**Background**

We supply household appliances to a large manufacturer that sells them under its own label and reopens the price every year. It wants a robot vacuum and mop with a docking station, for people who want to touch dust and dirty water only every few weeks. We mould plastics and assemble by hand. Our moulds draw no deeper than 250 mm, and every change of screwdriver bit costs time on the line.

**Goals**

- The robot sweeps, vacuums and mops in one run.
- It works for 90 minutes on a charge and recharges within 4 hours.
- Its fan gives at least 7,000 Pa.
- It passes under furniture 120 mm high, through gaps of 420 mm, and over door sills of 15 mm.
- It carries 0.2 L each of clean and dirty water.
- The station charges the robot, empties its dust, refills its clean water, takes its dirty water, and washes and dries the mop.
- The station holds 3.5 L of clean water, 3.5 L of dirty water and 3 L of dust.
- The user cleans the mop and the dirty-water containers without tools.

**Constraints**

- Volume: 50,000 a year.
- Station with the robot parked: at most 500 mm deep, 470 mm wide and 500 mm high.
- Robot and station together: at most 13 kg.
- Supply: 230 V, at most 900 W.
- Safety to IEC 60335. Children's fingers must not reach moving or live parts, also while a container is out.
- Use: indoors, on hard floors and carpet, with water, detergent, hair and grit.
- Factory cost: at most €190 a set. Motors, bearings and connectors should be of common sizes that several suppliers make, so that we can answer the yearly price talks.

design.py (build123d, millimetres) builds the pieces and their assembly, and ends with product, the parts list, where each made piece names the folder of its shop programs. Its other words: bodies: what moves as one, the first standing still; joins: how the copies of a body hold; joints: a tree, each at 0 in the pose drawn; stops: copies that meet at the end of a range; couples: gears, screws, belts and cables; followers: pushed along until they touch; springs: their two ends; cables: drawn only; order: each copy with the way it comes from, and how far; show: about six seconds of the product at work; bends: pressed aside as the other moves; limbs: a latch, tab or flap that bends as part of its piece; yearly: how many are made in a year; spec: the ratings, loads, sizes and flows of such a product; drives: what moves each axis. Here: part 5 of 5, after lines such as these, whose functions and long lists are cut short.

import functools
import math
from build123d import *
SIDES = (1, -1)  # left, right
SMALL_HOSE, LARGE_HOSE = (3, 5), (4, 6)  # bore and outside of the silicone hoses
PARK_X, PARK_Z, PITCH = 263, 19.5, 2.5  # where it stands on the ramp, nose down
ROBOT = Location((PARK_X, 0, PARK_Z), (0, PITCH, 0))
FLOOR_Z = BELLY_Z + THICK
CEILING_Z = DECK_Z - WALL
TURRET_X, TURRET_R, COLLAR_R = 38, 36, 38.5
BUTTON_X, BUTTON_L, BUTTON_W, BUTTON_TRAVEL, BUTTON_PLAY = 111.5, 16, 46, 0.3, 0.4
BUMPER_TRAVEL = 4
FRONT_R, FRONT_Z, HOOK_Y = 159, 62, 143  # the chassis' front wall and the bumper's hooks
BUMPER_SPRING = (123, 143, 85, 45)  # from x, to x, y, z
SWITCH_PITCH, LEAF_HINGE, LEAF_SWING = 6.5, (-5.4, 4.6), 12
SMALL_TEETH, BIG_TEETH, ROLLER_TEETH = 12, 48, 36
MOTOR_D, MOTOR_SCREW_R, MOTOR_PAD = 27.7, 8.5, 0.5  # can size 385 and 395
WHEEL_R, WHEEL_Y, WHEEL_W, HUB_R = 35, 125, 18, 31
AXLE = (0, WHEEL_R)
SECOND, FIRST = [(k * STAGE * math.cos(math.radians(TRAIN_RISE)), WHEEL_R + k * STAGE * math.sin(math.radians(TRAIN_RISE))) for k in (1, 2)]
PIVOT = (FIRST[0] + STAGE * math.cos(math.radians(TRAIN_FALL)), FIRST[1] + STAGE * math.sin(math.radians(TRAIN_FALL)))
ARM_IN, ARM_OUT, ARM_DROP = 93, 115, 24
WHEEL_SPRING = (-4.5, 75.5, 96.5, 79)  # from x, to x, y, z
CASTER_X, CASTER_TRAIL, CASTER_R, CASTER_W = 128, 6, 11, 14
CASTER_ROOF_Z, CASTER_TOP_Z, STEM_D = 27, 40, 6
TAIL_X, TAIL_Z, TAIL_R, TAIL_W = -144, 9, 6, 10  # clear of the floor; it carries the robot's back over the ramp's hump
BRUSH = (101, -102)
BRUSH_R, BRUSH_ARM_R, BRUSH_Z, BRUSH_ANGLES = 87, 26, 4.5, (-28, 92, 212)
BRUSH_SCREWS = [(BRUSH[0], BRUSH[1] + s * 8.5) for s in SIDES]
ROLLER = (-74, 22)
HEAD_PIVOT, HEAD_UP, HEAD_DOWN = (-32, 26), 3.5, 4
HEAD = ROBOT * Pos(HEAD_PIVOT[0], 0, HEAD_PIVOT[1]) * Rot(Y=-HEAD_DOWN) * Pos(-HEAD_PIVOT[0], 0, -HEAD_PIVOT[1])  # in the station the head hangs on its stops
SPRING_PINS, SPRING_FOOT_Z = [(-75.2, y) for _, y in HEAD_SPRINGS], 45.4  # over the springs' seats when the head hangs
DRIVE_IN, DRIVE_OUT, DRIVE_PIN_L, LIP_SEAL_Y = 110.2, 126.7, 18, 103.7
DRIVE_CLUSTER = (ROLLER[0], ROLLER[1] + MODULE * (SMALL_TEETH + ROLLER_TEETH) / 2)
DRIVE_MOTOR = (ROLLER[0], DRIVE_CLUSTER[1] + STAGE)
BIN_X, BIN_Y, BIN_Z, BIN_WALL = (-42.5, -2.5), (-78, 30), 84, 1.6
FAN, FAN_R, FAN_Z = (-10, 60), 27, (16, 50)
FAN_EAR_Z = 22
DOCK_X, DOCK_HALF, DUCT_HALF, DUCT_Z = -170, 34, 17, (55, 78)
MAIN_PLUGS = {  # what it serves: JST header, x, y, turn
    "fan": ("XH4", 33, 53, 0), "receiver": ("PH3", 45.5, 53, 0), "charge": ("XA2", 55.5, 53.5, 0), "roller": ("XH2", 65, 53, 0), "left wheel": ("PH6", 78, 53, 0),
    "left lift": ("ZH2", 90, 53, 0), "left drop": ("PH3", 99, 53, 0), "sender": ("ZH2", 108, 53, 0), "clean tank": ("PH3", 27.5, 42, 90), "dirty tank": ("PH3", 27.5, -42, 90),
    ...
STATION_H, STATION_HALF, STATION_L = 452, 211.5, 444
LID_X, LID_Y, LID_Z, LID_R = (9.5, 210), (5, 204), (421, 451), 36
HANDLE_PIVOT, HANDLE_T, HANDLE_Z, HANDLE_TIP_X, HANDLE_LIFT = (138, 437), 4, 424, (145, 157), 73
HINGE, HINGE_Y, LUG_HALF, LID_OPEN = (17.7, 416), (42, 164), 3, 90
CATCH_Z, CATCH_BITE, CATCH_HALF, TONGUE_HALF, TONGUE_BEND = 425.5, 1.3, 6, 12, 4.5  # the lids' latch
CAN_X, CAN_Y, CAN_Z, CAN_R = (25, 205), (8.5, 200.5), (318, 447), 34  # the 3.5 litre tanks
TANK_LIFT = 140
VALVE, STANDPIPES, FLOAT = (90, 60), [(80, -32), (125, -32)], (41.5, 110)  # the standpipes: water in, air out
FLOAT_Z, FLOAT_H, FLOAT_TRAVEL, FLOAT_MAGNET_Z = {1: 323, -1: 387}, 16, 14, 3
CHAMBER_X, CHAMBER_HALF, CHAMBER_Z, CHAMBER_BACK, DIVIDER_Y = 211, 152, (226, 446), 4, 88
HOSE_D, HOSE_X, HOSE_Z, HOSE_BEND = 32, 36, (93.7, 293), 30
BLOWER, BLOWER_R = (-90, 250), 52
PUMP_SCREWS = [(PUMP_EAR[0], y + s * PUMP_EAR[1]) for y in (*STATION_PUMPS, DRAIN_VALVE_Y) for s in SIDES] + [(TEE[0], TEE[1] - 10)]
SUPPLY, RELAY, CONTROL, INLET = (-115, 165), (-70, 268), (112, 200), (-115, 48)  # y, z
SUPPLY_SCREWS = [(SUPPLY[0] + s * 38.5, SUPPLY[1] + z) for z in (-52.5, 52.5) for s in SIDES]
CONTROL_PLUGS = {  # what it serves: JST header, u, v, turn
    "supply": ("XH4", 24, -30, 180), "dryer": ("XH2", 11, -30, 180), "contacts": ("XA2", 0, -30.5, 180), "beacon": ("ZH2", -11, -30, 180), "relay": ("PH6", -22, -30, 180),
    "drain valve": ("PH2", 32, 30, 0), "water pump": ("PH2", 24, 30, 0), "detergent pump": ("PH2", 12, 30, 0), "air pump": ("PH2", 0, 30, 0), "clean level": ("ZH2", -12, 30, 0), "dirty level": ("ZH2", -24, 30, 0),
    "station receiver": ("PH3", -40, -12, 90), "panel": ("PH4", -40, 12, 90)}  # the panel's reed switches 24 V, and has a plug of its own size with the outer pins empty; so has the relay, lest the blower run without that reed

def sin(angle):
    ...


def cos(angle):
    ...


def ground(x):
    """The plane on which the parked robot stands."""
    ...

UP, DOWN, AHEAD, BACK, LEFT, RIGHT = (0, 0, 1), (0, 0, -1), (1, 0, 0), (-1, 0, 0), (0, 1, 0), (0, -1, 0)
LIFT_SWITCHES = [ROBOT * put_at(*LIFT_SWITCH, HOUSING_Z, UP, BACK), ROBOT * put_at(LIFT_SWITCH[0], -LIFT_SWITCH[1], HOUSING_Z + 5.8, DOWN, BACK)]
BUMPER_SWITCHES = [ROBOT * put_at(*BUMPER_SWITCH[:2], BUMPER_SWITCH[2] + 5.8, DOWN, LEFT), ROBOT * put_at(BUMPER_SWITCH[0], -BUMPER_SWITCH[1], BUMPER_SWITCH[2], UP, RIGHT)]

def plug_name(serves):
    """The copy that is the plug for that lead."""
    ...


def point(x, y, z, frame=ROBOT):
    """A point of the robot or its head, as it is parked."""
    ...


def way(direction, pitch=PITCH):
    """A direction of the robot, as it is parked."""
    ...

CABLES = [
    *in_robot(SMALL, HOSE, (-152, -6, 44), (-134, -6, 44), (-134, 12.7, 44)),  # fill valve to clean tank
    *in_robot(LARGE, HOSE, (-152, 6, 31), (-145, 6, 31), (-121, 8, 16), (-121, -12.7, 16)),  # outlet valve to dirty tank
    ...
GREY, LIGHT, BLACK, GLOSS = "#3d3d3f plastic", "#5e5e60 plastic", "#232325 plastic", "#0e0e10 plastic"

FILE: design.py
MADE = {  # material and finish: pieces
    ("ABS V0", GREY): ["Station shell", "Rear cover"],
    ("ABS V0", BLACK): ["Base", "Inner frame", "Bag chamber", "Dryer hood"],
    ("ABS V0", GLOSS): ["Bay liner", "Tank well"],
    ("PC-ABS", LIGHT): ["Clean handle", "Dirty handle"],
    ("ABS", GREY): ["Port surround", "Bumper rim"],
    ("ABS", GLOSS): ["Front panel", "Button", "Clean tank", "Dirty tank", "Clean lid", "Dirty lid"],
    ("ABS", BLACK): ["Ramp", "Wheel hub", "Drive cap", "Idle cap", "Fan duct", "Duct face"],
    ("PBT-GF30", BLACK): ["Roller housing", "Roller guard", "Water rail"],  # stiff along the scraper, and proof against detergent
    ("ABS", "#c9ccd0 plastic"): ["Robot clean tank", "Robot dirty tank", "Robot clean lid", "Robot dirty lid"],
    ("PC-ABS", BLACK): ["Chassis", "Upper shell", "Bumper", "Battery cover", "Dock plate", "Turret cap", "Left wheel housing", "Right wheel housing",
                        "Left arm case", "Right arm case", "Left arm cover", "Right arm cover", "Drive case", "Drive cover"],
    ("PC", GLOSS): ["Top cover", "Front pane", "Port pane"],
    ("ABS", "clear"): ["Dust bin", "Bin lid", "Flap frame"],
    ("PP", "#8a8d90 plastic"): ["Debris tray", "Gutter strainer", "Bag collar", "Detergent tank", "Detergent lid"],
    ("acetal (POM)", "white plastic"): ["Pinion", "Cluster gear", "Wheel gear", "Roller gear"],
    ("acetal (POM)", BLACK): ["Caster fork", "Tail fork"],
    ("PA6", BLACK): ["Caster wheel", "Tail wheel"],
    ("TPE", "black rubber"): ["Tyre"],
    ("TPU", "black rubber"): ["Brush hub"],
    ("TPE", "#d2551e rubber"): ["Fin strip"],
    ("felt", "#aab0b6 fabric"): ["Pile strip"],  # microfibre pile
    ("fabric", "#d8d8d8 fabric"): ["Mesh filter"],
    ("foam", "#303030 rubber"): ["Panel gasket", "Chamber gasket", "Lid gasket", "Exhaust filter", "Motor filter", "Blower gasket", "Mouth gasket", "Duct gasket", "Outlet gasket", "Foam filter"],
    ("silicone", "#9a9a9a rubber"): ["Dock nozzle"],
    ("rubber EPDM", "black rubber"): ["Dock seal", "Tank seal", "Pump sleeve", "Rinse bung", "Inlet flap", "Emptying flap"],
    ("stainless steel 304", "stainless steel"): ["Scraper"],
    ("aluminium 6063-T6", "aluminium"): ["Roller core"],
    ("spring steel", "zinc steel"): ["Wheel spring", "Head spring", "Bumper spring"],
    ("brass C260", "nickel"): ["Charging plate"],
    ("phosphor bronze", "nickel"): ["Dock contact"],
    ("FR4", "green plastic"): ["Main board", "Control board"],
}
STANDARD = {
    "TAPPING 2.9x9.5": ["Rear screw", "Liner screw", "Lug screw", "Dryer screw", "Hood screw", "Pump screw", "Frame screw", "Relay screw", "Control screw", "Chamber screw", "Blower screw", "Well screw", "Float screw", "Shell screw",
                        "Lidar screw", "Battery screw", "Housing screw", "Arm screw", "Wheel screw", "Caster screw", "Tail screw", "Foot screw", "Drive screw", "Fan screw", "Dock screw", "Tank screw"],
    "TAPPING 2.9x8": ["Board screw"], "TAPPING 2.2x6.5": ["Contact screw", "Turret screw", "Rim screw", "Plate screw", "Scraper screw"],  # stainless where they get wet
    "ISO7045 M2.5x5": ["Motor screw"], "ISO7045 M3x6": ["Supply screw", "Brush screw"],  # with a locking patch; those in plastic lock in the threads that they form
    "ISO2338 3x20": ["Gear pin"], "ISO2338 3x18": ["Drive pin"],
    "BEARING 686": ["Small bearing outer", "Small bearing inner"], "BEARING 6801": ["Large bearing outer", "Large bearing inner"],
    "MAGNET 10x3": ["Panel magnet"], "MAGNET 8x1.5": ["Cover magnet"], "FOOT 12x2": ["Foot"],
}
UNITS = {  # as sold: (piece, material, finish, grams) of each part
    "brushed DC motor 385, 14.4 V 9500 rpm, with knurled shaft and magnetic encoder": [("Wheel motor", "steel", "zinc steel", 80), ("Wheel motor shaft", "steel", "steel", 0.5)],
    "brushed DC motor 395, 14.4 V 20 W 12000 rpm, with knurled shaft": [("Roller motor", "steel", "zinc steel", 95), ("Roller motor shaft", "steel", "steel", 0.6)],
    "gear motor 25 mm, 14.4 V 2 W, 50:1, 200 rpm, with flat and ring groove on its shaft": [("Brush motor", "steel", "zinc steel", 85), ("Brush shaft", "steel", "steel", 1.2)],
    "brushless suction fan motor 14.4 V 40 W, 8000 Pa, with driver and speed signal": [("Fan", "PBT", BLACK, 125), ("Fan impeller", "PBT", "white plastic", 15)],
    "vacuum blower motor 230 V 800 W with thermal fuse, double insulated": [("Blower", "steel", "zinc steel", 900), ("Blower impeller", "aluminium", "aluminium", 90)],
    "lidar module 5 V 2 W, 360 degrees, with motor and encoder": [("Lidar", "ABS", BLACK, 115), ("Lidar head", "ABS", GLOSS, 55)],
    "subminiature microswitch with leaf lever, 13 x 6, 3 A": [("Microswitch", "PBT", BLACK, 0.5), ("Switch leaf", "stainless steel 301", "stainless steel", 0.1)],
    "tact switch 6 x 6 x 5": [("Button switch", "PBT", BLACK, 0.2), ("Switch plunger", "PBT", BLACK, 0.05)],
    "lithium-ion battery pack 14.4 V 6400 mAh, 8 x 18650, with protection board and thermistor": [("Battery", "cells", "#c8402a plastic", 400)],
    "diaphragm pump 12 V 2 W": [("Robot pump", "PA6", "white plastic", 24)],
    "diaphragm vacuum pump 12 V 2 W": [("Robot air pump", "PA6", "white plastic", 24)],
    "diaphragm pump 24 V 6 W with anti-siphon valve": [("Station pump", "PA6", "white plastic", 70)],
    "diaphragm vacuum pump 24 V 6 W with 8 kPa relief valve": [("Air pump", "PA6", "white plastic", 70)],
    "three-way solenoid water valve 24 V 3 W, 4 mm barbs": [("Drain valve", "PA6", "white plastic", 40)],
    "hose tee 4 mm with mounting lug": [("Hose tee", "PP", "white plastic", 1)],
    "straight hose connector 4 mm": [("Hose connector", "PP", "white plastic", 0.3)],
    "hose elbow 4 mm with 5 mm stem": [("Hose elbow", "ABS", "white plastic", 0.4)],
    **{f"spring band hose clip {hose[1]} mm": [(f"{size} hose clip", "stainless steel 301", "stainless steel", 0.3)] for size, hose in (("Small", SMALL_HOSE), ("Large", LARGE_HOSE))},
    "dryer 24 V 36 W: fan and PTC heater with thermostat and thermal fuse": [("Dryer", "PBT", BLACK, 110)],
    "enclosed power supply 24 V 108 W, 4.5 A, 129 x 97 x 30": [("Power supply", "aluminium", "aluminium", 340)],
    "solid-state relay 230 V 10 A, 24 V input": [("Blower relay", "PBT", BLACK, 45)],
    "mains inlet IEC C14 230 V with 6.3 A fuse, snap-in": [("Mains inlet", "PA6", BLACK, 16)],
    "infrared drop sensor 3.3 V": [("Drop sensor", "PC", GLOSS, 2)],
    "ultrasonic carpet sensor 3.3 V": [("Carpet sensor", "aluminium", "aluminium", 4)],
    "time-of-flight wall sensor 3.3 V": [("Wall sensor", "PC", BLACK, 2)],
    "infrared obstacle sensor 3.3 V": [("Obstacle sensor", "PC", BLACK, 4)],
    "infrared receiver 38 kHz 3.3 to 5 V": [("Dock receiver", "epoxy", GLOSS, 0.3), ("Station receiver", "epoxy", GLOSS, 0.3)],
    "infrared emitter 5 mm 940 nm": [("Beacon", "epoxy", GLOSS, 0.3), ("Dock sender", "epoxy", GLOSS, 0.3)],
    "reed level sensor": [("Level sensor", "ABS", "white plastic", 2)],
    "reed door sensor": [("Panel switch", "ABS", "white plastic", 2)],
    "capacitive level sensor 3.3 V, self-adhesive": [("Tank sensor", "ABS", BLACK, 1)],
    "magnetic float ring 22 x 16, axial NdFeB ring 14 x 9 x 3.5 in its foot": [("Float", "PP", "white plastic", 3.9)],
    "voice speaker 28 mm, 8 ohm 0.5 W": [("Speaker", "steel", "zinc steel", 5.5)],
    "HEPA filter cartridge H11": [("HEPA filter", "paper", "white plastic", 6)],
    "inlet check valve, socket 6.4 to barb 3 mm, opens inward at 2 kPa": [("Fill valve", "ABS", "white plastic", 0.8)],
    "outlet check valve, barb 4 mm to socket 6.4, opens outward at 2 kPa": [("Outlet valve", "ABS", "#8a8d90 plastic", 0.8)],
    "tank poppet valve 12 mm with O-ring": [("Tank valve", "ABS", "white plastic", 3), ("Tank valve ring", "rubber NBR", "black rubber", 0.06)],
    "bottle poppet valve 12 mm with O-ring and welding flange": [("Detergent valve", "PP", "white plastic", 2.5), ("Detergent valve ring", "rubber NBR", "black rubber", 0.06)],
    "hydrophobic porous vent filter 4.5 x 8, push-in": [("Spray filter", "PP", "white plastic", 0.1)],
    "hydrophobic vent membrane 13 mm, self-adhesive, 3 litres a minute": [("Air membrane", "polyester fabric", "white fabric", 0.05)],
    "suction hose 32 mm bore": [("Dust hose", "TPE", "#6a6a6a rubber", 60)],
    "nonwoven dust bag 3 litres": [("Dust bag", "PP nonwoven fabric", "#eeeeea fabric", 22)],
    "nylon bristle tuft": [("Tuft", "nylon bristles", BLACK, 0.5)],
    "battery connector, 3 pins, 10 A: latching plug": [("Battery plug", "PA6", "white plastic", 1.5)],
    "battery connector, 3 pins, 10 A: snap-in panel socket": [("Battery socket", "PA6", "white plastic", 2)],
    "sealed stainless ball bearing S686-2RS, 6 x 13 x 5": [("Idle bearing outer", "stainless steel", "stainless steel", 1.8), ("Idle bearing inner", "stainless steel", "stainless steel", 0.9)],
    "sealed stainless ball bearing S6801-2RS, 12 x 21 x 5": [("Drive bearing outer", "stainless steel", "stainless steel", 4), ("Drive bearing inner", "stainless steel", "stainless steel", 2)],
    "rotary lip seal 12 x 18 x 3, NBR, springless": [("Lip seal", "rubber NBR", "black rubber", 0.8)],
    "closed-cell EPDM foam sealing tape 1 x 4, self-adhesive": [("Well tape", "foam", "black rubber", 0.5)],
    "knurled stainless pin 4 x 6 with flat head": [("Handle pin", "stainless steel", "stainless steel", 0.7)],
    **{f"knurled stainless pin {size}": [(name, "stainless steel", "stainless steel", grams)] for size, name, grams in (("3 x 20", "Caster pin", 1.1), ("3 x 10", "Hinge pin", 0.55), ("3 x 16", "Tail pin", 0.9))},
    "stainless washer DIN 9021 3.2 x 9": [("Caster washer", "stainless steel", "stainless steel", 0.35), ("Float washer", "stainless steel", "stainless steel", 0.35)],
    **{f"JST {kind[:2]} connector, {kind[2:]} pins, header and plug": [(f"Plug {kind}", "PA6", "white plastic", 0.15 * int(kind[2:]))] for kind in ("ZH2", "ZH4", "PH2", "PH3", "PH4", "PH6", "XH2", "XH4", "XA2", "VH3")},
}


def tapped(d, pitch, places, depth):
    return [{"male": False, "d": d, "pitch": pitch, "from": [x, y, 0], "to": [x, y, depth]} for x, y in places]


PIECES = {name: {"folder": name.lower().replace(" ", "_"), "material": material, "finish": finish} for (material, finish), names in MADE.items() for name in names}
PIECES |= {name: {"bought": size} for size, names in STANDARD.items() for name in names}
PIECES |= {name: {"bought": unit, "material": material, "finish": finish, "grams": round(grams, 2)} for unit, parts in UNITS.items() for name, material, finish, grams in parts}
for name in "Wheel motor", "Roller motor":
    PIECES[name]["threads"] = tapped(2.5, 0.45, [(s * MOTOR_SCREW_R, 0) for s in SIDES], -3)
PIECES["Brush motor"]["threads"] = tapped(3, 0.5, [(x - BRUSH[0], y - BRUSH[1]) for x, y in BRUSH_SCREWS], 5)
PIECES["Power supply"]["threads"] = tapped(3, 0.5, [(z - SUPPLY[1], y - SUPPLY[0]) for y, z in SUPPLY_SCREWS], 4)
for name in "Dock contact", "Tuft":
    PIECES[name]["flexible"] = True


def some(name, count, first=1):
    return [f"{name}-{k}" for k in range(first, first + count)]


def step(copies, direction, travel=40, **more):
    """A step of the station's assembly; a name without a number is that piece's first copy."""
    copies = [copies] if isinstance(copies, str) else copies
    return {"put": [c if c[0] == "@" or c[-1].isdigit() and "-" in c else c + "-1" for c in copies], "from": list(direction), "travel": travel, **more}


def fit(copies, direction, travel=40, **more):
    """A step of the robot's assembly."""
    return step(copies, way(direction), travel, **more)


def mount(copies, direction, travel=40):
    """A step of the roller head's assembly."""
    return step(copies, way(direction, PITCH - HEAD_DOWN), travel)


def group(name, first, *steps):
    return {"group": name, "steps": [{"put": step(first, UP)["put"]}, *steps]}


def bearing(size, k):
    return [f"{size} bearing outer-{k}", f"{size} bearing inner-{k}"]


def arm_steps(hand, k, side):
    out, into = (0, side, 0), (0, -side, 0)
    return [group(f"{hand} cover", f"{hand} arm cover", fit(bearing("Large", k), into)),
            group(f"{hand} wheel", f"Wheel hub-{k}", fit(f"Tyre-{k}", out)),
            group(f"{hand} arm", f"{hand} arm case", fit(bearing("Small", k), out), fit([f"Wheel motor-{k}", f"Wheel motor shaft-{k}"], into), fit(some("Motor screw", 2, 2 * k - 1), out),
                  fit(f"Pinion-{k}", out), fit(some("Gear pin", 2, 2 * k - 1), out), fit(f"Cluster gear-{2 * k - 1}", out), fit(f"Cluster gear-{2 * k}", out), fit(f"Wheel gear-{k}", out),
                  fit(f"@{hand} cover", out), fit(some("Arm screw", 3, 3 * k - 2), out), fit(f"@{hand} wheel", out), fit(f"Wheel screw-{k}", out))]


def switch_parts(k):
    return [f"Microswitch-{k}", f"Switch leaf-{k}"]


ROBOT_STEPS = [
    *arm_steps("Left", 1, 1), *arm_steps("Right", 2, -1),
    group("caster", "Caster fork", fit("Caster wheel", DOWN), fit("Caster pin", LEFT)),
    group("side brush", "Brush hub", *[fit(f"Tuft-{k + 1}", (cos(a), sin(a), 0), 20) for k, a in enumerate(BRUSH_ANGLES)]),
    group("tail", "Tail fork", fit("Tail wheel", DOWN), fit("Tail pin", LEFT)),
    group("roller", "Roller core", mount("Pile strip", DOWN), mount("Fin strip", UP), mount("Drive cap", LEFT), mount("Idle cap", RIGHT), mount(bearing("Idle", 1), RIGHT)),
    group("roller drive", "Drive case", mount(bearing("Drive", 1), LEFT), mount("Lip seal", RIGHT), mount(["Roller motor", "Roller motor shaft"], RIGHT), mount(some("Motor screw", 2, 5), LEFT), mount("Pinion-3", LEFT),
          mount("Roller gear", LEFT), mount("Drive pin", LEFT), mount("Cluster gear-5", LEFT), mount("Drive cover", LEFT), mount(some("Drive screw", 2), LEFT)),
    group("guard", "Roller guard", mount("Gutter strainer", UP)),
    group("head", "Roller housing", mount(["Water rail", "Hose elbow"], UP), mount("Small hose clip", UP), mount("Mouth gasket", AHEAD), mount("@roller", DOWN, 60), mount("@roller drive", LEFT, 70), mount(some("Foot screw", 2), UP),
          mount("Scraper", DOWN), mount(some("Scraper screw", 4), DOWN), mount("@guard", DOWN)),
    group("fan duct", "Fan duct", fit("Duct face", RIGHT), fit("Outlet gasket", RIGHT)),
    group("clean water", "Robot clean tank", fit("Robot clean lid", UP), fit("Tank sensor-1", AHEAD), fit(some("Small hose clip", 2, 2), RIGHT)),
    group("dirty water", "Robot dirty tank", {"put": ["Spray filter-1"], "path": [way((-6, 0, 0)), way((0, 0, 20))]}, fit("Robot dirty lid", UP), fit("Rinse bung", UP), fit("Hose elbow-2", DOWN), fit(["Tank sensor-2", "Small hose clip-4"], AHEAD), fit("Large hose clip", LEFT)),
    group("dock plate", "Dock plate", fit(["Fill valve", "Outlet valve"], BACK), fit(["Dock receiver", "Dock sender"], AHEAD, 20), fit(some("Charging plate", 2), BACK), fit(some("Plate screw", 2), BACK), fit("Duct gasket", AHEAD)),
    group("main board", "Main board", fit([plug_name(name) for name in MAIN_PLUGS], UP), fit(["Button switch", "Switch plunger"], UP)),
    group("bumper", "Bumper", fit("Front pane", AHEAD), fit("Obstacle sensor", BACK)),
    group("port", "Port surround", fit("Port pane", LEFT), fit("Wall sensor", LEFT)),
    group("upper shell", "Upper shell", fit("@port", RIGHT), fit(some("Cover magnet", 4), UP), fit("Turret cap", UP), fit(some("Turret screw", 4), DOWN), fit(["Lidar", "Lidar head"], DOWN, 90), fit(some("Lidar screw", 4), DOWN),
          fit("Button", DOWN, 70)),
    group("flap", "Flap frame", fit("Emptying flap", AHEAD)),
    group("bin", "Dust bin", fit("@flap", BACK), {"put": ["Inlet flap-1"], "path": [way((3, 0, 0)), way((0, 0, 70))]}, fit("HEPA filter", UP, 80), fit("Foam filter", UP, 80), fit("Mesh filter", UP, 80), fit("Bin lid", UP)),
    group("top cover", "Top cover", fit(some("Cover magnet", 4, 5), DOWN)),
    group("robot", "Chassis", fit(some("Drop sensor", 4) + ["Carpet sensor", "Speaker"], UP, 60), fit("@caster", DOWN, 50), fit("Caster washer", UP), fit("Caster screw", UP), fit("@tail", UP), fit(some("Tail screw", 2), DOWN),
          fit(["Brush motor", "Brush shaft"], UP, 70), fit(some("Brush screw", 2), DOWN), fit("@head", UP, 80), fit("@Left arm", UP, 90), fit("@Right arm", UP, 90),
          fit(["Left wheel housing", "Right wheel housing"], UP, 80), fit(some("Housing screw", 6), DOWN), fit(some("Wheel spring", 2), UP), *[fit(switch_parts(k), UP) for k in range(1, 5)],
          fit(["Fan", "Fan impeller"], UP, 80), fit(some("Fan screw", 2), UP, 70), fit("@fan duct", UP), fit(some("Pump sleeve", 2), UP, 70), fit(["Robot pump", "Robot air pump"], UP, 70), fit("@clean water", UP, 80), fit("@dirty water", UP, 80), fit(some("Tank screw", 4), DOWN),
          {"put": ["@dock plate"], "path": [way((-1, 0, 0)), way((0, 0, 70))]}, fit(some("Dock screw", 2), BACK), fit("Battery socket", UP), fit("@main board", UP), fit(some("Board screw", 4), UP),
          fit(some("Bumper spring", 2), UP), fit("@bumper", UP, 80), fit("Bumper rim", AHEAD, 120), fit(some("Rim screw", 6), DOWN), fit(some("Head spring", 2), UP), fit("@upper shell", UP, 80), fit(some("Shell screw", 6), DOWN, 70),
          fit("Battery plug", DOWN, 60), fit("Battery", DOWN, 60), fit("Battery cover", DOWN), fit(some("Battery screw", 4), DOWN), fit("@side brush", DOWN, 20), fit("@bin", UP, 100), fit("@top cover", UP)),
]


def tank_steps(water, k, side):
    pins = lambda name, inward: [step(f"{name} pin-{2 * k - 1 + n}", (0, inward * t * side, 0), 20) for n, t in enumerate(SIDES)]
    return [group(f"{water} lid", f"{water} lid", step(f"Lid gasket-{k}", DOWN), step(f"{water} handle", UP), *pins("Handle", 1)),
            group(f"{water} tank", f"{water} tank", step(["Tank valve", "Tank valve ring"] if side > 0 else "Air membrane", UP, 140), step(f"Float-{k}", UP, 140), step(f"Float washer-{k}", UP, 120), step(f"Float screw-{k}", UP, 120),
                  step(f"@{water} lid", UP, 50), *pins("Hinge", -1))]


STATION_STEPS = [
    *tank_steps("Clean", 1, 1), *tank_steps("Dirty", 2, -1),
    group("liner", "Bay liner", step(["Dock seal", *some("Dock nozzle", 2), *some("Dock contact", 2)], AHEAD, 160), step(some("Contact screw", 2), AHEAD, 160), step(["Beacon", "Station receiver", *some("Hose connector", 2)], BACK),
          step([*some("Station pump", 2), "Air pump", "Drain valve", "Hose tee", "Large hose clip-2"], UP), step(some("Pump screw", len(PUMP_SCREWS)), UP)),
    group("chamber", "Bag chamber", step(["Chamber gasket", "Motor filter"], AHEAD, 70), step(["Blower gasket", "Large hose clip-3"], BACK), step(["Blower", "Blower impeller"], BACK), step(some("Blower screw", 2), BACK, 120)),
    group("shell", "Station shell", step("Panel switch", BACK, 230), step("@chamber", BACK, 240), step(some("Chamber screw", 4), BACK, 230), step([*some("Panel magnet", 4), "Panel gasket"], AHEAD)),
    group("control board", "Control board", step([plug_name(name) for name in CONTROL_PLUGS], BACK)),
    group("frame", "Inner frame", step(["Power supply", "Blower relay"], BACK), step(some("Supply screw", 4), AHEAD), step("@control board", BACK), step(some("Relay screw", 2) + some("Control screw", 4), BACK)),
    group("well", "Tank well", step(some("Tank seal", 2), UP, 110), step(some("Large hose clip", 4, 4), DOWN), step([*some("Level sensor", 2), "Well tape"], BACK, 200)),
    group("rear cover", "Rear cover", step("Exhaust filter", AHEAD, 60), step("Mains inlet", BACK)),
    group("bag", "Bag collar", step("Dust bag", AHEAD)),
    group("detergent", "Detergent tank", {"put": ["Detergent valve-1", "Detergent valve ring-1"], "path": [[6, 0, 0], [0, 0, 100]]}, step("Detergent lid", UP)),
    group("panel", "Front panel", step(some("Panel magnet", 5, 5), BACK)),
    {"put": ["Base-1"]}, step(some("Foot", 4), DOWN, 10), step("Debris tray", UP), step("Dryer", UP), step(some("Dryer screw", 2), UP, 90), step("Dryer hood", UP), step(some("Hood screw", 2), UP),
    step("@liner", UP, 100), step(some("Liner screw", 4), UP, 140),
    step("@frame", UP, 220), step(some("Frame screw", 4), UP, 310), step("@shell", AHEAD, 260), step(some("Lug screw", 2), BACK, 220), step("Dust hose", BACK, 220),
    {"put": ["@well"], "path": [[-4, 0, 0], [0, 0, 160]]}, step(some("Well screw", 2), UP, 150), step("@rear cover", BACK, 60), step(some("Rear screw", 6), BACK),
    step("@bag", AHEAD, 90), step("@detergent", AHEAD, 90), step("@panel", AHEAD), step("@Clean tank", UP, 150), step("@Dirty tank", UP, 150), step("Ramp", UP),
]


def wheel_bodies(hand, k):
    low = hand.lower()
    return {f"{low} arm": [f"{hand} arm case-1", f"{hand} arm cover-1", f"Wheel motor-{k}", f"Small bearing outer-{k}", f"Large bearing outer-{k}", *some("Arm screw", 3, 3 * k - 2), *some("Motor screw", 2, 2 * k - 1), *some("Gear pin", 2, 2 * k - 1)],
            f"{low} wheel": [f"{name}-{k}" for name in ("Wheel gear", "Wheel hub", "Tyre", "Wheel screw", "Small bearing inner", "Large bearing inner")],
            f"{low} second gear": [f"Cluster gear-{2 * k}"], f"{low} first gear": [f"Cluster gear-{2 * k - 1}"], f"{low} rotor": [f"Wheel motor shaft-{k}", f"Pinion-{k}"]}


def tank_bodies(water, k):
    low = water.lower()
    return {f"{low} tank": [f"{water} tank-1", f"Float washer-{k}", f"Float screw-{k}", *some("Hinge pin", 2, 2 * k - 1), *(["Tank valve-1", "Tank valve ring-1"] if k == 1 else ["Air membrane-1"])],
            f"{low} lid": [f"{water} lid-1", f"Lid gasket-{k}"], f"{low} handle": [f"{water} handle-1", *some("Handle pin", 2, 2 * k - 1)], f"{low} float": [f"Float-{k}"]}


SWITCHES = {"left lift leaf": "Left arm case-1", "right lift leaf": "Right arm case-1", "left bumper leaf": "Bumper-1", "right bumper leaf": "Bumper-1"}  # and what presses each
ON_ROBOT = {
    **{name: [f"Switch leaf-{k}"] for k, name in enumerate(SWITCHES, 1)},
    **wheel_bodies("Left", 1), **wheel_bodies("Right", 2),
    "head": ["Roller housing-1", "Roller guard-1", "Gutter strainer-1", "Hose elbow-1", "Scraper-1", "Water rail-1", "Small hose clip-1", "Mouth gasket-1", "Drive case-1", "Drive cover-1", "Drive pin-1", "Roller motor-1",
             "Idle bearing outer-1", "Drive bearing outer-1", "Lip seal-1", *some("Scraper screw", 4), *some("Foot screw", 2), *some("Drive screw", 2), *some("Motor screw", 2, 5)],
    "roller": ["Roller core-1", "Pile strip-1", "Fin strip-1", "Drive cap-1", "Idle cap-1", "Roller gear-1", "Idle bearing inner-1", "Drive bearing inner-1"],
    "roller gear": ["Cluster gear-5"], "roller rotor": ["Roller motor shaft-1", "Pinion-3"],
    "side brush": ["Brush hub-1", "Brush shaft-1", *some("Tuft", 3)],
    "caster": ["Caster fork-1", "Caster pin-1", "Caster washer-1", "Caster screw-1"], "caster wheel": ["Caster wheel-1"], "tail wheel": ["Tail wheel-1"],
    "bumper": ["Bumper-1", "Bumper rim-1", "Front pane-1", "Obstacle sensor-1", *some("Rim screw", 6)],
    "lidar": ["Lidar head-1"], "fan": ["Fan impeller-1"], "button": ["Button-1", "Switch plunger-1"],
}
ROBOT_COPIES = [c for g in ROBOT_STEPS for s in g["steps"] for c in s["put"] if c[0] != "@" and not any(c in body for body in ON_ROBOT.values())]


def joint(name, kind, on, at, axis, **more):
    """A joint of the robot, which moves the body of its own name."""
    return {"name": name, "type": kind, "on": on, "moves": name, "at": point(*at, HEAD if on == "head" else ROBOT), "axis": way(axis), **more}

def across(shaft, y):
    return shaft[0], y, shaft[1]


def wheel_joints(hand, side):
    arm, y = f"{hand} arm", side * (ARM_IN + ARM_OUT) / 2
    return [joint(arm, "hinge", "robot", across(PIVOT, y), RIGHT, range=[0, ARM_DROP]), joint(f"{hand} wheel", "hinge", arm, across(AXLE, side * WHEEL_Y), LEFT),
            *[joint(f"{hand} {name}", "hinge", arm, across(shaft, y), LEFT) for name, shaft in (("second gear", SECOND), ("first gear", FIRST), ("rotor", PIVOT))]]


def wheel_couples(hand, k):
    ratio = -BIG_TEETH / SMALL_TEETH
    train = [("wheel", f"Wheel gear-{k}"), ("second gear", f"Cluster gear-{2 * k}"), ("first gear", f"Cluster gear-{2 * k - 1}"), ("rotor", f"Pinion-{k}")]
    return [{"follows": f"{hand} {b}", "drive": f"{hand} {a}", "ratio": ratio, "between": [small, big]} for (a, big), (b, small) in zip(train, train[1:])]


def leaf_joint(name, switch):
    hinge = Plane(switch * Pos(*LEAF_HINGE, 2.9))
    return {"name": name, "type": "hinge", "on": "robot", "moves": name, "at": [round(v, 3) for v in hinge.origin], "axis": [round(v, 6) for v in -hinge.z_dir], "range": [0, LEAF_SWING]}


def latch(water, side):
    """The tongue in the lid's front, which a finger bends off the catch."""
    middle, root = side * sum(CAN_Y) / 2, CAN_Z[1] + 0.4
    return {"name": f"{water.lower()} latch", "of": f"{water} lid-1", "box": [[LID_X[1] - 3, middle - TONGUE_HALF - 0.7, LID_Z[0] - 1], [LID_X[1] + 1, middle + TONGUE_HALF + 0.7, root]],
            "at": [LID_X[1] - 0.2, middle, root], "axis": RIGHT, "range": [0, TONGUE_BEND]}


def tank_joints(water, side):
    """The lid opens once the tank is out of the station."""
    middle = side * sum(CAN_Y) / 2
    return [{"name": f"{water} tank", "type": "slide", "on": "station", "moves": f"{water} tank", "at": [sum(CAN_X) / 2, middle, CAN_Z[0]], "axis": UP, "range": [0, TANK_LIFT], "loose": True},
            {"name": f"{water} lid", "type": "hinge", "on": f"{water} tank", "moves": f"{water} lid", "at": [HINGE[0], middle, HINGE[1]], "axis": RIGHT, "range": [0, LID_OPEN],
             "after": {f"{water} tank": TANK_LIFT, f"{water} latch": TONGUE_BEND}, "holds_by": "hand"},
            {"name": f"{water} handle", "type": "hinge", "on": f"{water} lid", "moves": f"{water} handle", "at": [HANDLE_PIVOT[0], middle, HANDLE_PIVOT[1]], "axis": LEFT, "range": [0, HANDLE_LIFT], "holds_by": "hand"},
            {"name": f"{water} float", "type": "slide", "on": f"{water} tank", "moves": f"{water} float", "at": [FLOAT[0], side * FLOAT[1], FLOAT_Z[side]], "axis": UP, "range": [0, FLOAT_TRAVEL], "holds_by": "load"}]


def stops(name, low, high):
    return [{"joint": name, "at": at, "between": [a, b]} for at, a, b in (low, high)]


def joined(how, host, *copies):
    return [[c, host, how] for c in copies]


HANDS = (("Left", 1, 1), ("Right", 2, -1))
WATERS = (("Clean", 1, 1), ("Dirty", 2, -1))
RUN = 280
ROLLED, REACH_DOWN = round(math.degrees(RUN / WHEEL_R)), round(math.degrees(math.asin(ground(PARK_X + RUN) / PIVOT[0])), 1)

product = {
    "name": "Robot vacuum and roller mop with station",
    "yearly": 50000,
    "pieces": PIECES,
    "bodies": {"station": ["Base-1"], "robot": ROBOT_COPIES, **ON_ROBOT, **tank_bodies("Clean", 1), **tank_bodies("Dirty", 2), "blower": ["Blower impeller-1"]},
    "joins": [  # ramp, tray, front panel, bag, detergent tank, top cover, bin, bung, guard, strainer and side brush come off by hand
        *joined("glue", "Base-1", *some("Foot", 4)), ["Debris tray-1", "Base-1", "rests"], ["Ramp-1", "Base-1", "rests"],
        *joined("glue", "Station shell-1", "Panel gasket-1", "Panel switch-1", *some("Panel magnet", 4)), *joined("glue", "Front panel-1", *some("Panel magnet", 5, 5)), *[[f"Panel magnet-{k}", f"Panel magnet-{k + 4}", "magnet"] for k in range(1, 5)],
        *joined("glue", "Bay liner-1", "Dock seal-1", "Beacon-1", "Station receiver-1"), *[j for k in (1, 2) for j in joined("press", f"Dock nozzle-{k}", "Bay liner-1", f"Hose connector-{k}")],
        ["Mains inlet-1", "Rear cover-1", "snap"], ["Exhaust filter-1", "Rear cover-1", "glue"], *joined("glue", "Bag chamber-1", "Blower gasket-1", "Chamber gasket-1"),
        *joined("press", "Dust hose-1", "Bay liner-1", "Bag chamber-1"), ["Bag collar-1", "Bag chamber-1", "press"], ["Motor filter-1", "Bag chamber-1", "rests"], ["Dust bag-1", "Bag collar-1", "weld"],
        ["Detergent lid-1", "Detergent tank-1", "press"], ["Detergent valve-1", "Detergent tank-1", "weld"], ["Detergent valve ring-1", "Bag chamber-1", "press"],
        *joined("glue", "Tank well-1", "Well tape-1", *some("Tank seal", 2), *some("Level sensor", 2)), ["Tank valve-1", "Clean tank-1", "glue"], ["Air membrane-1", "Dirty tank-1", "glue"],
        *[j for water, k, _ in WATERS for j in ([f"Lid gasket-{k}", f"{water} lid-1", "glue"], *joined("press", f"{water} tank-1", *some("Hinge pin", 2, 2 * k - 1)),
                                                    *joined("press", f"{water} handle-1", *some("Handle pin", 2, 2 * k - 1)))],
        *joined("solder", "Control board-1", *map(plug_name, CONTROL_PLUGS)), *joined("solder", "Main board-1", "Button switch-1", *map(plug_name, MAIN_PLUGS)),
        *joined("glue", "Upper shell-1", "Port surround-1", *some("Cover magnet", 4)), *joined("glue", "Top cover-1", *some("Cover magnet", 4, 5)), *[[f"Cover magnet-{k}", f"Cover magnet-{k + 4}", "magnet"] for k in range(1, 5)],
        *joined("glue", "Port pane-1", "Port surround-1", "Wall sensor-1"), *joined("glue", "Front pane-1", "Bumper-1", "Obstacle sensor-1"),
        *joined("glue", "Chassis-1", *some("Drop sensor", 4), "Carpet sensor-1", "Speaker-1"), ["Battery socket-1", "Chassis-1", "snap"], ["Battery plug-1", "Battery socket-1", "press"],
        *joined("press", "Pump sleeve-1", "Chassis-1", "Robot pump-1"), *joined("press", "Pump sleeve-2", "Chassis-1", "Robot air pump-1"),
        *joined("press", "Chassis-1", *some("Microswitch", 2, 3)),  # the pegs of all four switches are then heat-staked
        *[j for hand, k, _ in HANDS for j in (
            [f"Microswitch-{k}", f"{hand} wheel housing-1", "press"], *joined("press", f"{hand} arm case-1", f"Small bearing outer-{k}", f"Gear pin-{2 * k}"), *joined("press", f"{hand} arm cover-1", f"Large bearing outer-{k}", f"Gear pin-{2 * k - 1}"),
            *joined("press", f"Wheel gear-{k}", f"Small bearing inner-{k}", f"Large bearing inner-{k}"), [f"Tyre-{k}", f"Wheel hub-{k}", "press"], [f"Pinion-{k}", f"Wheel motor shaft-{k}", "press"])],
        ["Caster pin-1", "Caster fork-1", "press"], ["Tail pin-1", "Tail fork-1", "press"], ["Brush hub-1", "Brush shaft-1", "snap"], *joined("weld", "Brush hub-1", *some("Tuft", 3)),  # the tufts' roots are moulded into the arms
        ["Water rail-1", "Roller housing-1", "weld"], ["Mouth gasket-1", "Roller housing-1", "glue"], *joined("press", "Drive case-1", "Drive bearing outer-1", "Lip seal-1"), ["Drive pin-1", "Drive cover-1", "press"], ["Pinion-3", "Roller motor shaft-1", "press"],
        ["Roller guard-1", "Roller housing-1", "snap"], ["Gutter strainer-1", "Roller guard-1", "rests"], ["Hose elbow-1", "Roller housing-1", "glue"], ["Hose elbow-2", "Robot dirty tank-1", "glue"],
        ["Drive bearing inner-1", "Roller gear-1", "press"], ["Idle bearing inner-1", "Idle cap-1", "press"], *joined("glue", "Roller core-1", "Pile strip-1", "Fin strip-1", "Drive cap-1", "Idle cap-1"),
        ["Bin lid-1", "Dust bin-1", "press"], ["Flap frame-1", "Dust bin-1", "weld"], ["Inlet flap-1", "Dust bin-1", "glue"],  # the flaps are held along their top edges only; the air bends them open
        ["Fan duct-1", "Fan-1", "glue"], ["Duct face-1", "Fan duct-1", "weld"], ["Outlet gasket-1", "Duct face-1", "glue"],
        *joined("glue", "Dock plate-1", "Duct gasket-1", "Dock receiver-1", "Dock sender-1", "Fill valve-1", "Outlet valve-1"),
        ["Robot clean lid-1", "Robot clean tank-1", "weld"], ["Robot dirty lid-1", "Robot dirty tank-1", "weld"], ["Rinse bung-1", "Robot dirty lid-1", "press"],
        ["Spray filter-1", "Robot dirty tank-1", "press"], ["Tank sensor-1", "Robot clean tank-1", "glue"], ["Tank sensor-2", "Robot dirty tank-1", "glue"],
        ["Small hose clip-1", "Water rail-1", "clamp"], *joined("clamp", "Robot clean tank-1", *some("Small hose clip", 2, 2)), *joined("clamp", "Robot dirty tank-1", "Small hose clip-4", "Large hose clip-1"),
        ["Large hose clip-2", "Bay liner-1", "clamp"], ["Large hose clip-3", "Bag chamber-1", "clamp"], *joined("clamp", "Tank well-1", *some("Large hose clip", 4, 4)),
    ],
    "joints": [
        {**joint("robot", "slide", "station", (0, 0, WHEEL_R), AHEAD, range=[0, RUN], loose=True), "name": "drive out"},
        *wheel_joints("left", 1), *wheel_joints("right", -1),
        joint("head", "hinge", "robot", across(HEAD_PIVOT, 0), LEFT, range=[0, HEAD_DOWN + HEAD_UP]), joint("roller", "hinge", "head", across(ROLLER, 0), RIGHT),
        joint("roller gear", "hinge", "head", across(DRIVE_CLUSTER, DRIVE_IN + 8), RIGHT), joint("roller rotor", "hinge", "head", across(DRIVE_MOTOR, DRIVE_IN), RIGHT),
        joint("side brush", "hinge", "robot", (*BRUSH, FLOOR_Z), UP), joint("lidar", "hinge", "robot", (TURRET_X, 0, CEILING_Z), UP), joint("fan", "hinge", "robot", (*FAN, FAN_EAR_Z), UP),
        joint("caster", "hinge", "robot", (CASTER_X, 0, CASTER_ROOF_Z), UP), joint("caster wheel", "hinge", "caster", (CASTER_X - CASTER_TRAIL, 0, CASTER_R), LEFT), joint("tail wheel", "hinge", "robot", (TAIL_X, 0, TAIL_Z), LEFT),
        joint("bumper", "slide", "robot", (FRONT_R, 0, BUMPER_SPRING[3]), BACK, range=[0, BUMPER_TRAVEL]),  # a knock on one side also slews it a little
        joint("button", "slide", "robot", (BUTTON_X, 0, CEILING_Z), DOWN, range=[-BUTTON_PLAY, BUTTON_TRAVEL], holds_by="hand"),  # the dome in its switch returns it
        *map(leaf_joint, SWITCHES, LIFT_SWITCHES + BUMPER_SWITCHES),
        *tank_joints("clean", 1), *tank_joints("dirty", -1),
        {"name": "blower", "type": "hinge", "on": "station", "moves": "blower", "at": [CHAMBER_X - 40, *BLOWER], "axis": AHEAD},
    ],
    "stops": [
        *[s for hand, _, _ in HANDS for s in stops(f"{hand.lower()} arm", *[(at, f"{hand} arm case-1", f"{hand} wheel housing-1") for at in (0, ARM_DROP)])],
        *stops("head", (0, "Roller housing-1", "Chassis-1"), (HEAD_DOWN + HEAD_UP, "Roller housing-1", "Upper shell-1")),
        *stops("bumper", (0, "Bumper-1", "Chassis-1"), (BUMPER_TRAVEL, "Bumper-1", "Chassis-1")),
        *stops("button", (-BUTTON_PLAY, "Button-1", "Upper shell-1"), (BUTTON_TRAVEL, "Switch plunger-1", "Button switch-1")),
        *[s for water, k, _ in WATERS for s in stops(f"{water.lower()} lid", (0, f"Lid gasket-{k}", f"{water} tank-1"), (LID_OPEN, f"{water} lid-1", f"{water} tank-1"))],
        *[s for water, _, _ in WATERS for s in stops(f"{water.lower()} handle", *[(at, f"{water} handle-1", f"{water} lid-1") for at in (0, HANDLE_LIFT)])],
        *[s for water, k, _ in WATERS for s in stops(f"{water.lower()} float", (0, f"Float-{k}", f"{water} tank-1"), (FLOAT_TRAVEL, f"Float-{k}", f"Float washer-{k}"))],
    ],
    "couples": [
        *wheel_couples("left", 1), *wheel_couples("right", 2),
        {"follows": "roller gear", "drive": "roller", "ratio": -ROLLER_TEETH / SMALL_TEETH, "between": ["Cluster gear-5", "Roller gear-1"]},
        {"follows": "roller rotor", "drive": "roller gear", "ratio": -BIG_TEETH / SMALL_TEETH, "between": ["Pinion-3", "Cluster gear-5"]},
    ],
    "followers": [{"joint": name, "between": [f"Switch leaf-{k}", striker], "toward": -1} for k, (name, striker) in enumerate(SWITCHES.items(), 1)],
    "limbs": [latch(water, side) for water, _, side in WATERS],
    "bends": [["Dock contact-1", "Charging plate-1"], ["Dock contact-2", "Charging plate-2"], ["Mouth gasket-1", "Dust bin-1"], *[[tuft, "Tyre-2"] for tuft in some("Tuft", 3)]],  # the bristles graze the wheel when it drops
    "springs": [
        *[{"copy": f"Wheel spring-{k}", "from": ["robot", point(WHEEL_SPRING[0], s * WHEEL_SPRING[2], WHEEL_SPRING[3])], "to": [f"{hand.lower()} arm", point(WHEEL_SPRING[1], s * WHEEL_SPRING[2], WHEEL_SPRING[3])]} for hand, k, s in HANDS],
        *[{"copy": f"Head spring-{k + 1}", "from": ["head", point(*at, SPRING_FOOT_Z)], "to": ["robot", point(*at, CEILING_Z)]} for k, at in enumerate(SPRING_PINS)],
        *[{"copy": f"Bumper spring-{k}", "from": ["robot", point(BUMPER_SPRING[0], s * BUMPER_SPRING[2], BUMPER_SPRING[3])], "to": ["bumper", point(BUMPER_SPRING[1], s * BUMPER_SPRING[2], BUMPER_SPRING[3])]} for _, k, s in HANDS],
    ],
    "drives": [
        *[{"joint": f"{hand.lower()} wheel", "by": [f"Wheel motor-{k}", f"Wheel motor shaft-{k}"], "rated": 0.35, "peak": 1.0, "speed": 490, "brake": False} for hand, k, _ in HANDS],
        {"joint": "roller", "by": ["Roller motor-1", "Roller motor shaft-1"], "rated": 0.19, "peak": 0.34, "speed": 5000, "brake": False},
        {"joint": "side brush", "by": ["Brush motor-1", "Brush shaft-1"], "rated": 0.03, "peak": 0.1, "speed": 1200, "brake": False},
        {"joint": "lidar", "by": ["Lidar-1", "Lidar head-1"], "rated": 0.005, "peak": 0.01, "speed": 3600, "brake": False},
        {"joint": "fan", "by": ["Fan-1", "Fan impeller-1"], "rated": 0.01, "peak": 0.02, "speed": 180000, "brake": False},
        {"joint": "blower", "by": ["Blower-1", "Blower impeller-1"], "rated": 0.15, "peak": 0.4, "speed": 190000, "brake": False},
    ],
    "cables": CABLES,  # the water and air hoses stand among them
    "order": [*ROBOT_STEPS, *STATION_STEPS, fit("@robot", AHEAD, 400)],
    "show": [
        {"move": {"lidar": 720, "roller": 720, "fan": 1440, "blower": 1440, "head": HEAD_DOWN}, "seconds": 1, "steady": True},
        {"move": {"drive out": RUN, "left wheel": ROLLED, "right wheel": ROLLED, "left arm": REACH_DOWN, "right arm": REACH_DOWN, "caster wheel": round(math.degrees(RUN / CASTER_R)), "side brush": 1080, "lidar": 2160, "roller": 2160, "fan": 4320}, "seconds": 2.5, "steady": True},
        {"move": {"bumper": BUMPER_TRAVEL, "head": HEAD_DOWN + 2, "side brush": 1260, "lidar": 2520, "roller": 2520, "clean handle": HANDLE_LIFT}, "seconds": 0.6},
        {"move": {"drive out": 0, "left wheel": 0, "right wheel": 0, "left arm": 0, "right arm": 0, "caster wheel": 0, "bumper": 0, "head": HEAD_DOWN, "side brush": 2160, "lidar": 3960, "roller": 3960, "clean handle": 0}, "seconds": 2.4, "steady": True},
    ],
    "spec": {"size": [STATION_L, 2 * STATION_HALF, STATION_H], "grams": 11700,
             "volts": 230, "watts": 900,
             "flows": [{"of": "air", "in": point(BIN_X[0] - 8, 0, sum(DUCT_Z) / 2), "out": [CHAMBER_X + 10, 0, HOSE_Z[1]], "bore": 16}]},  # from the robot's bin to the station's bag
}
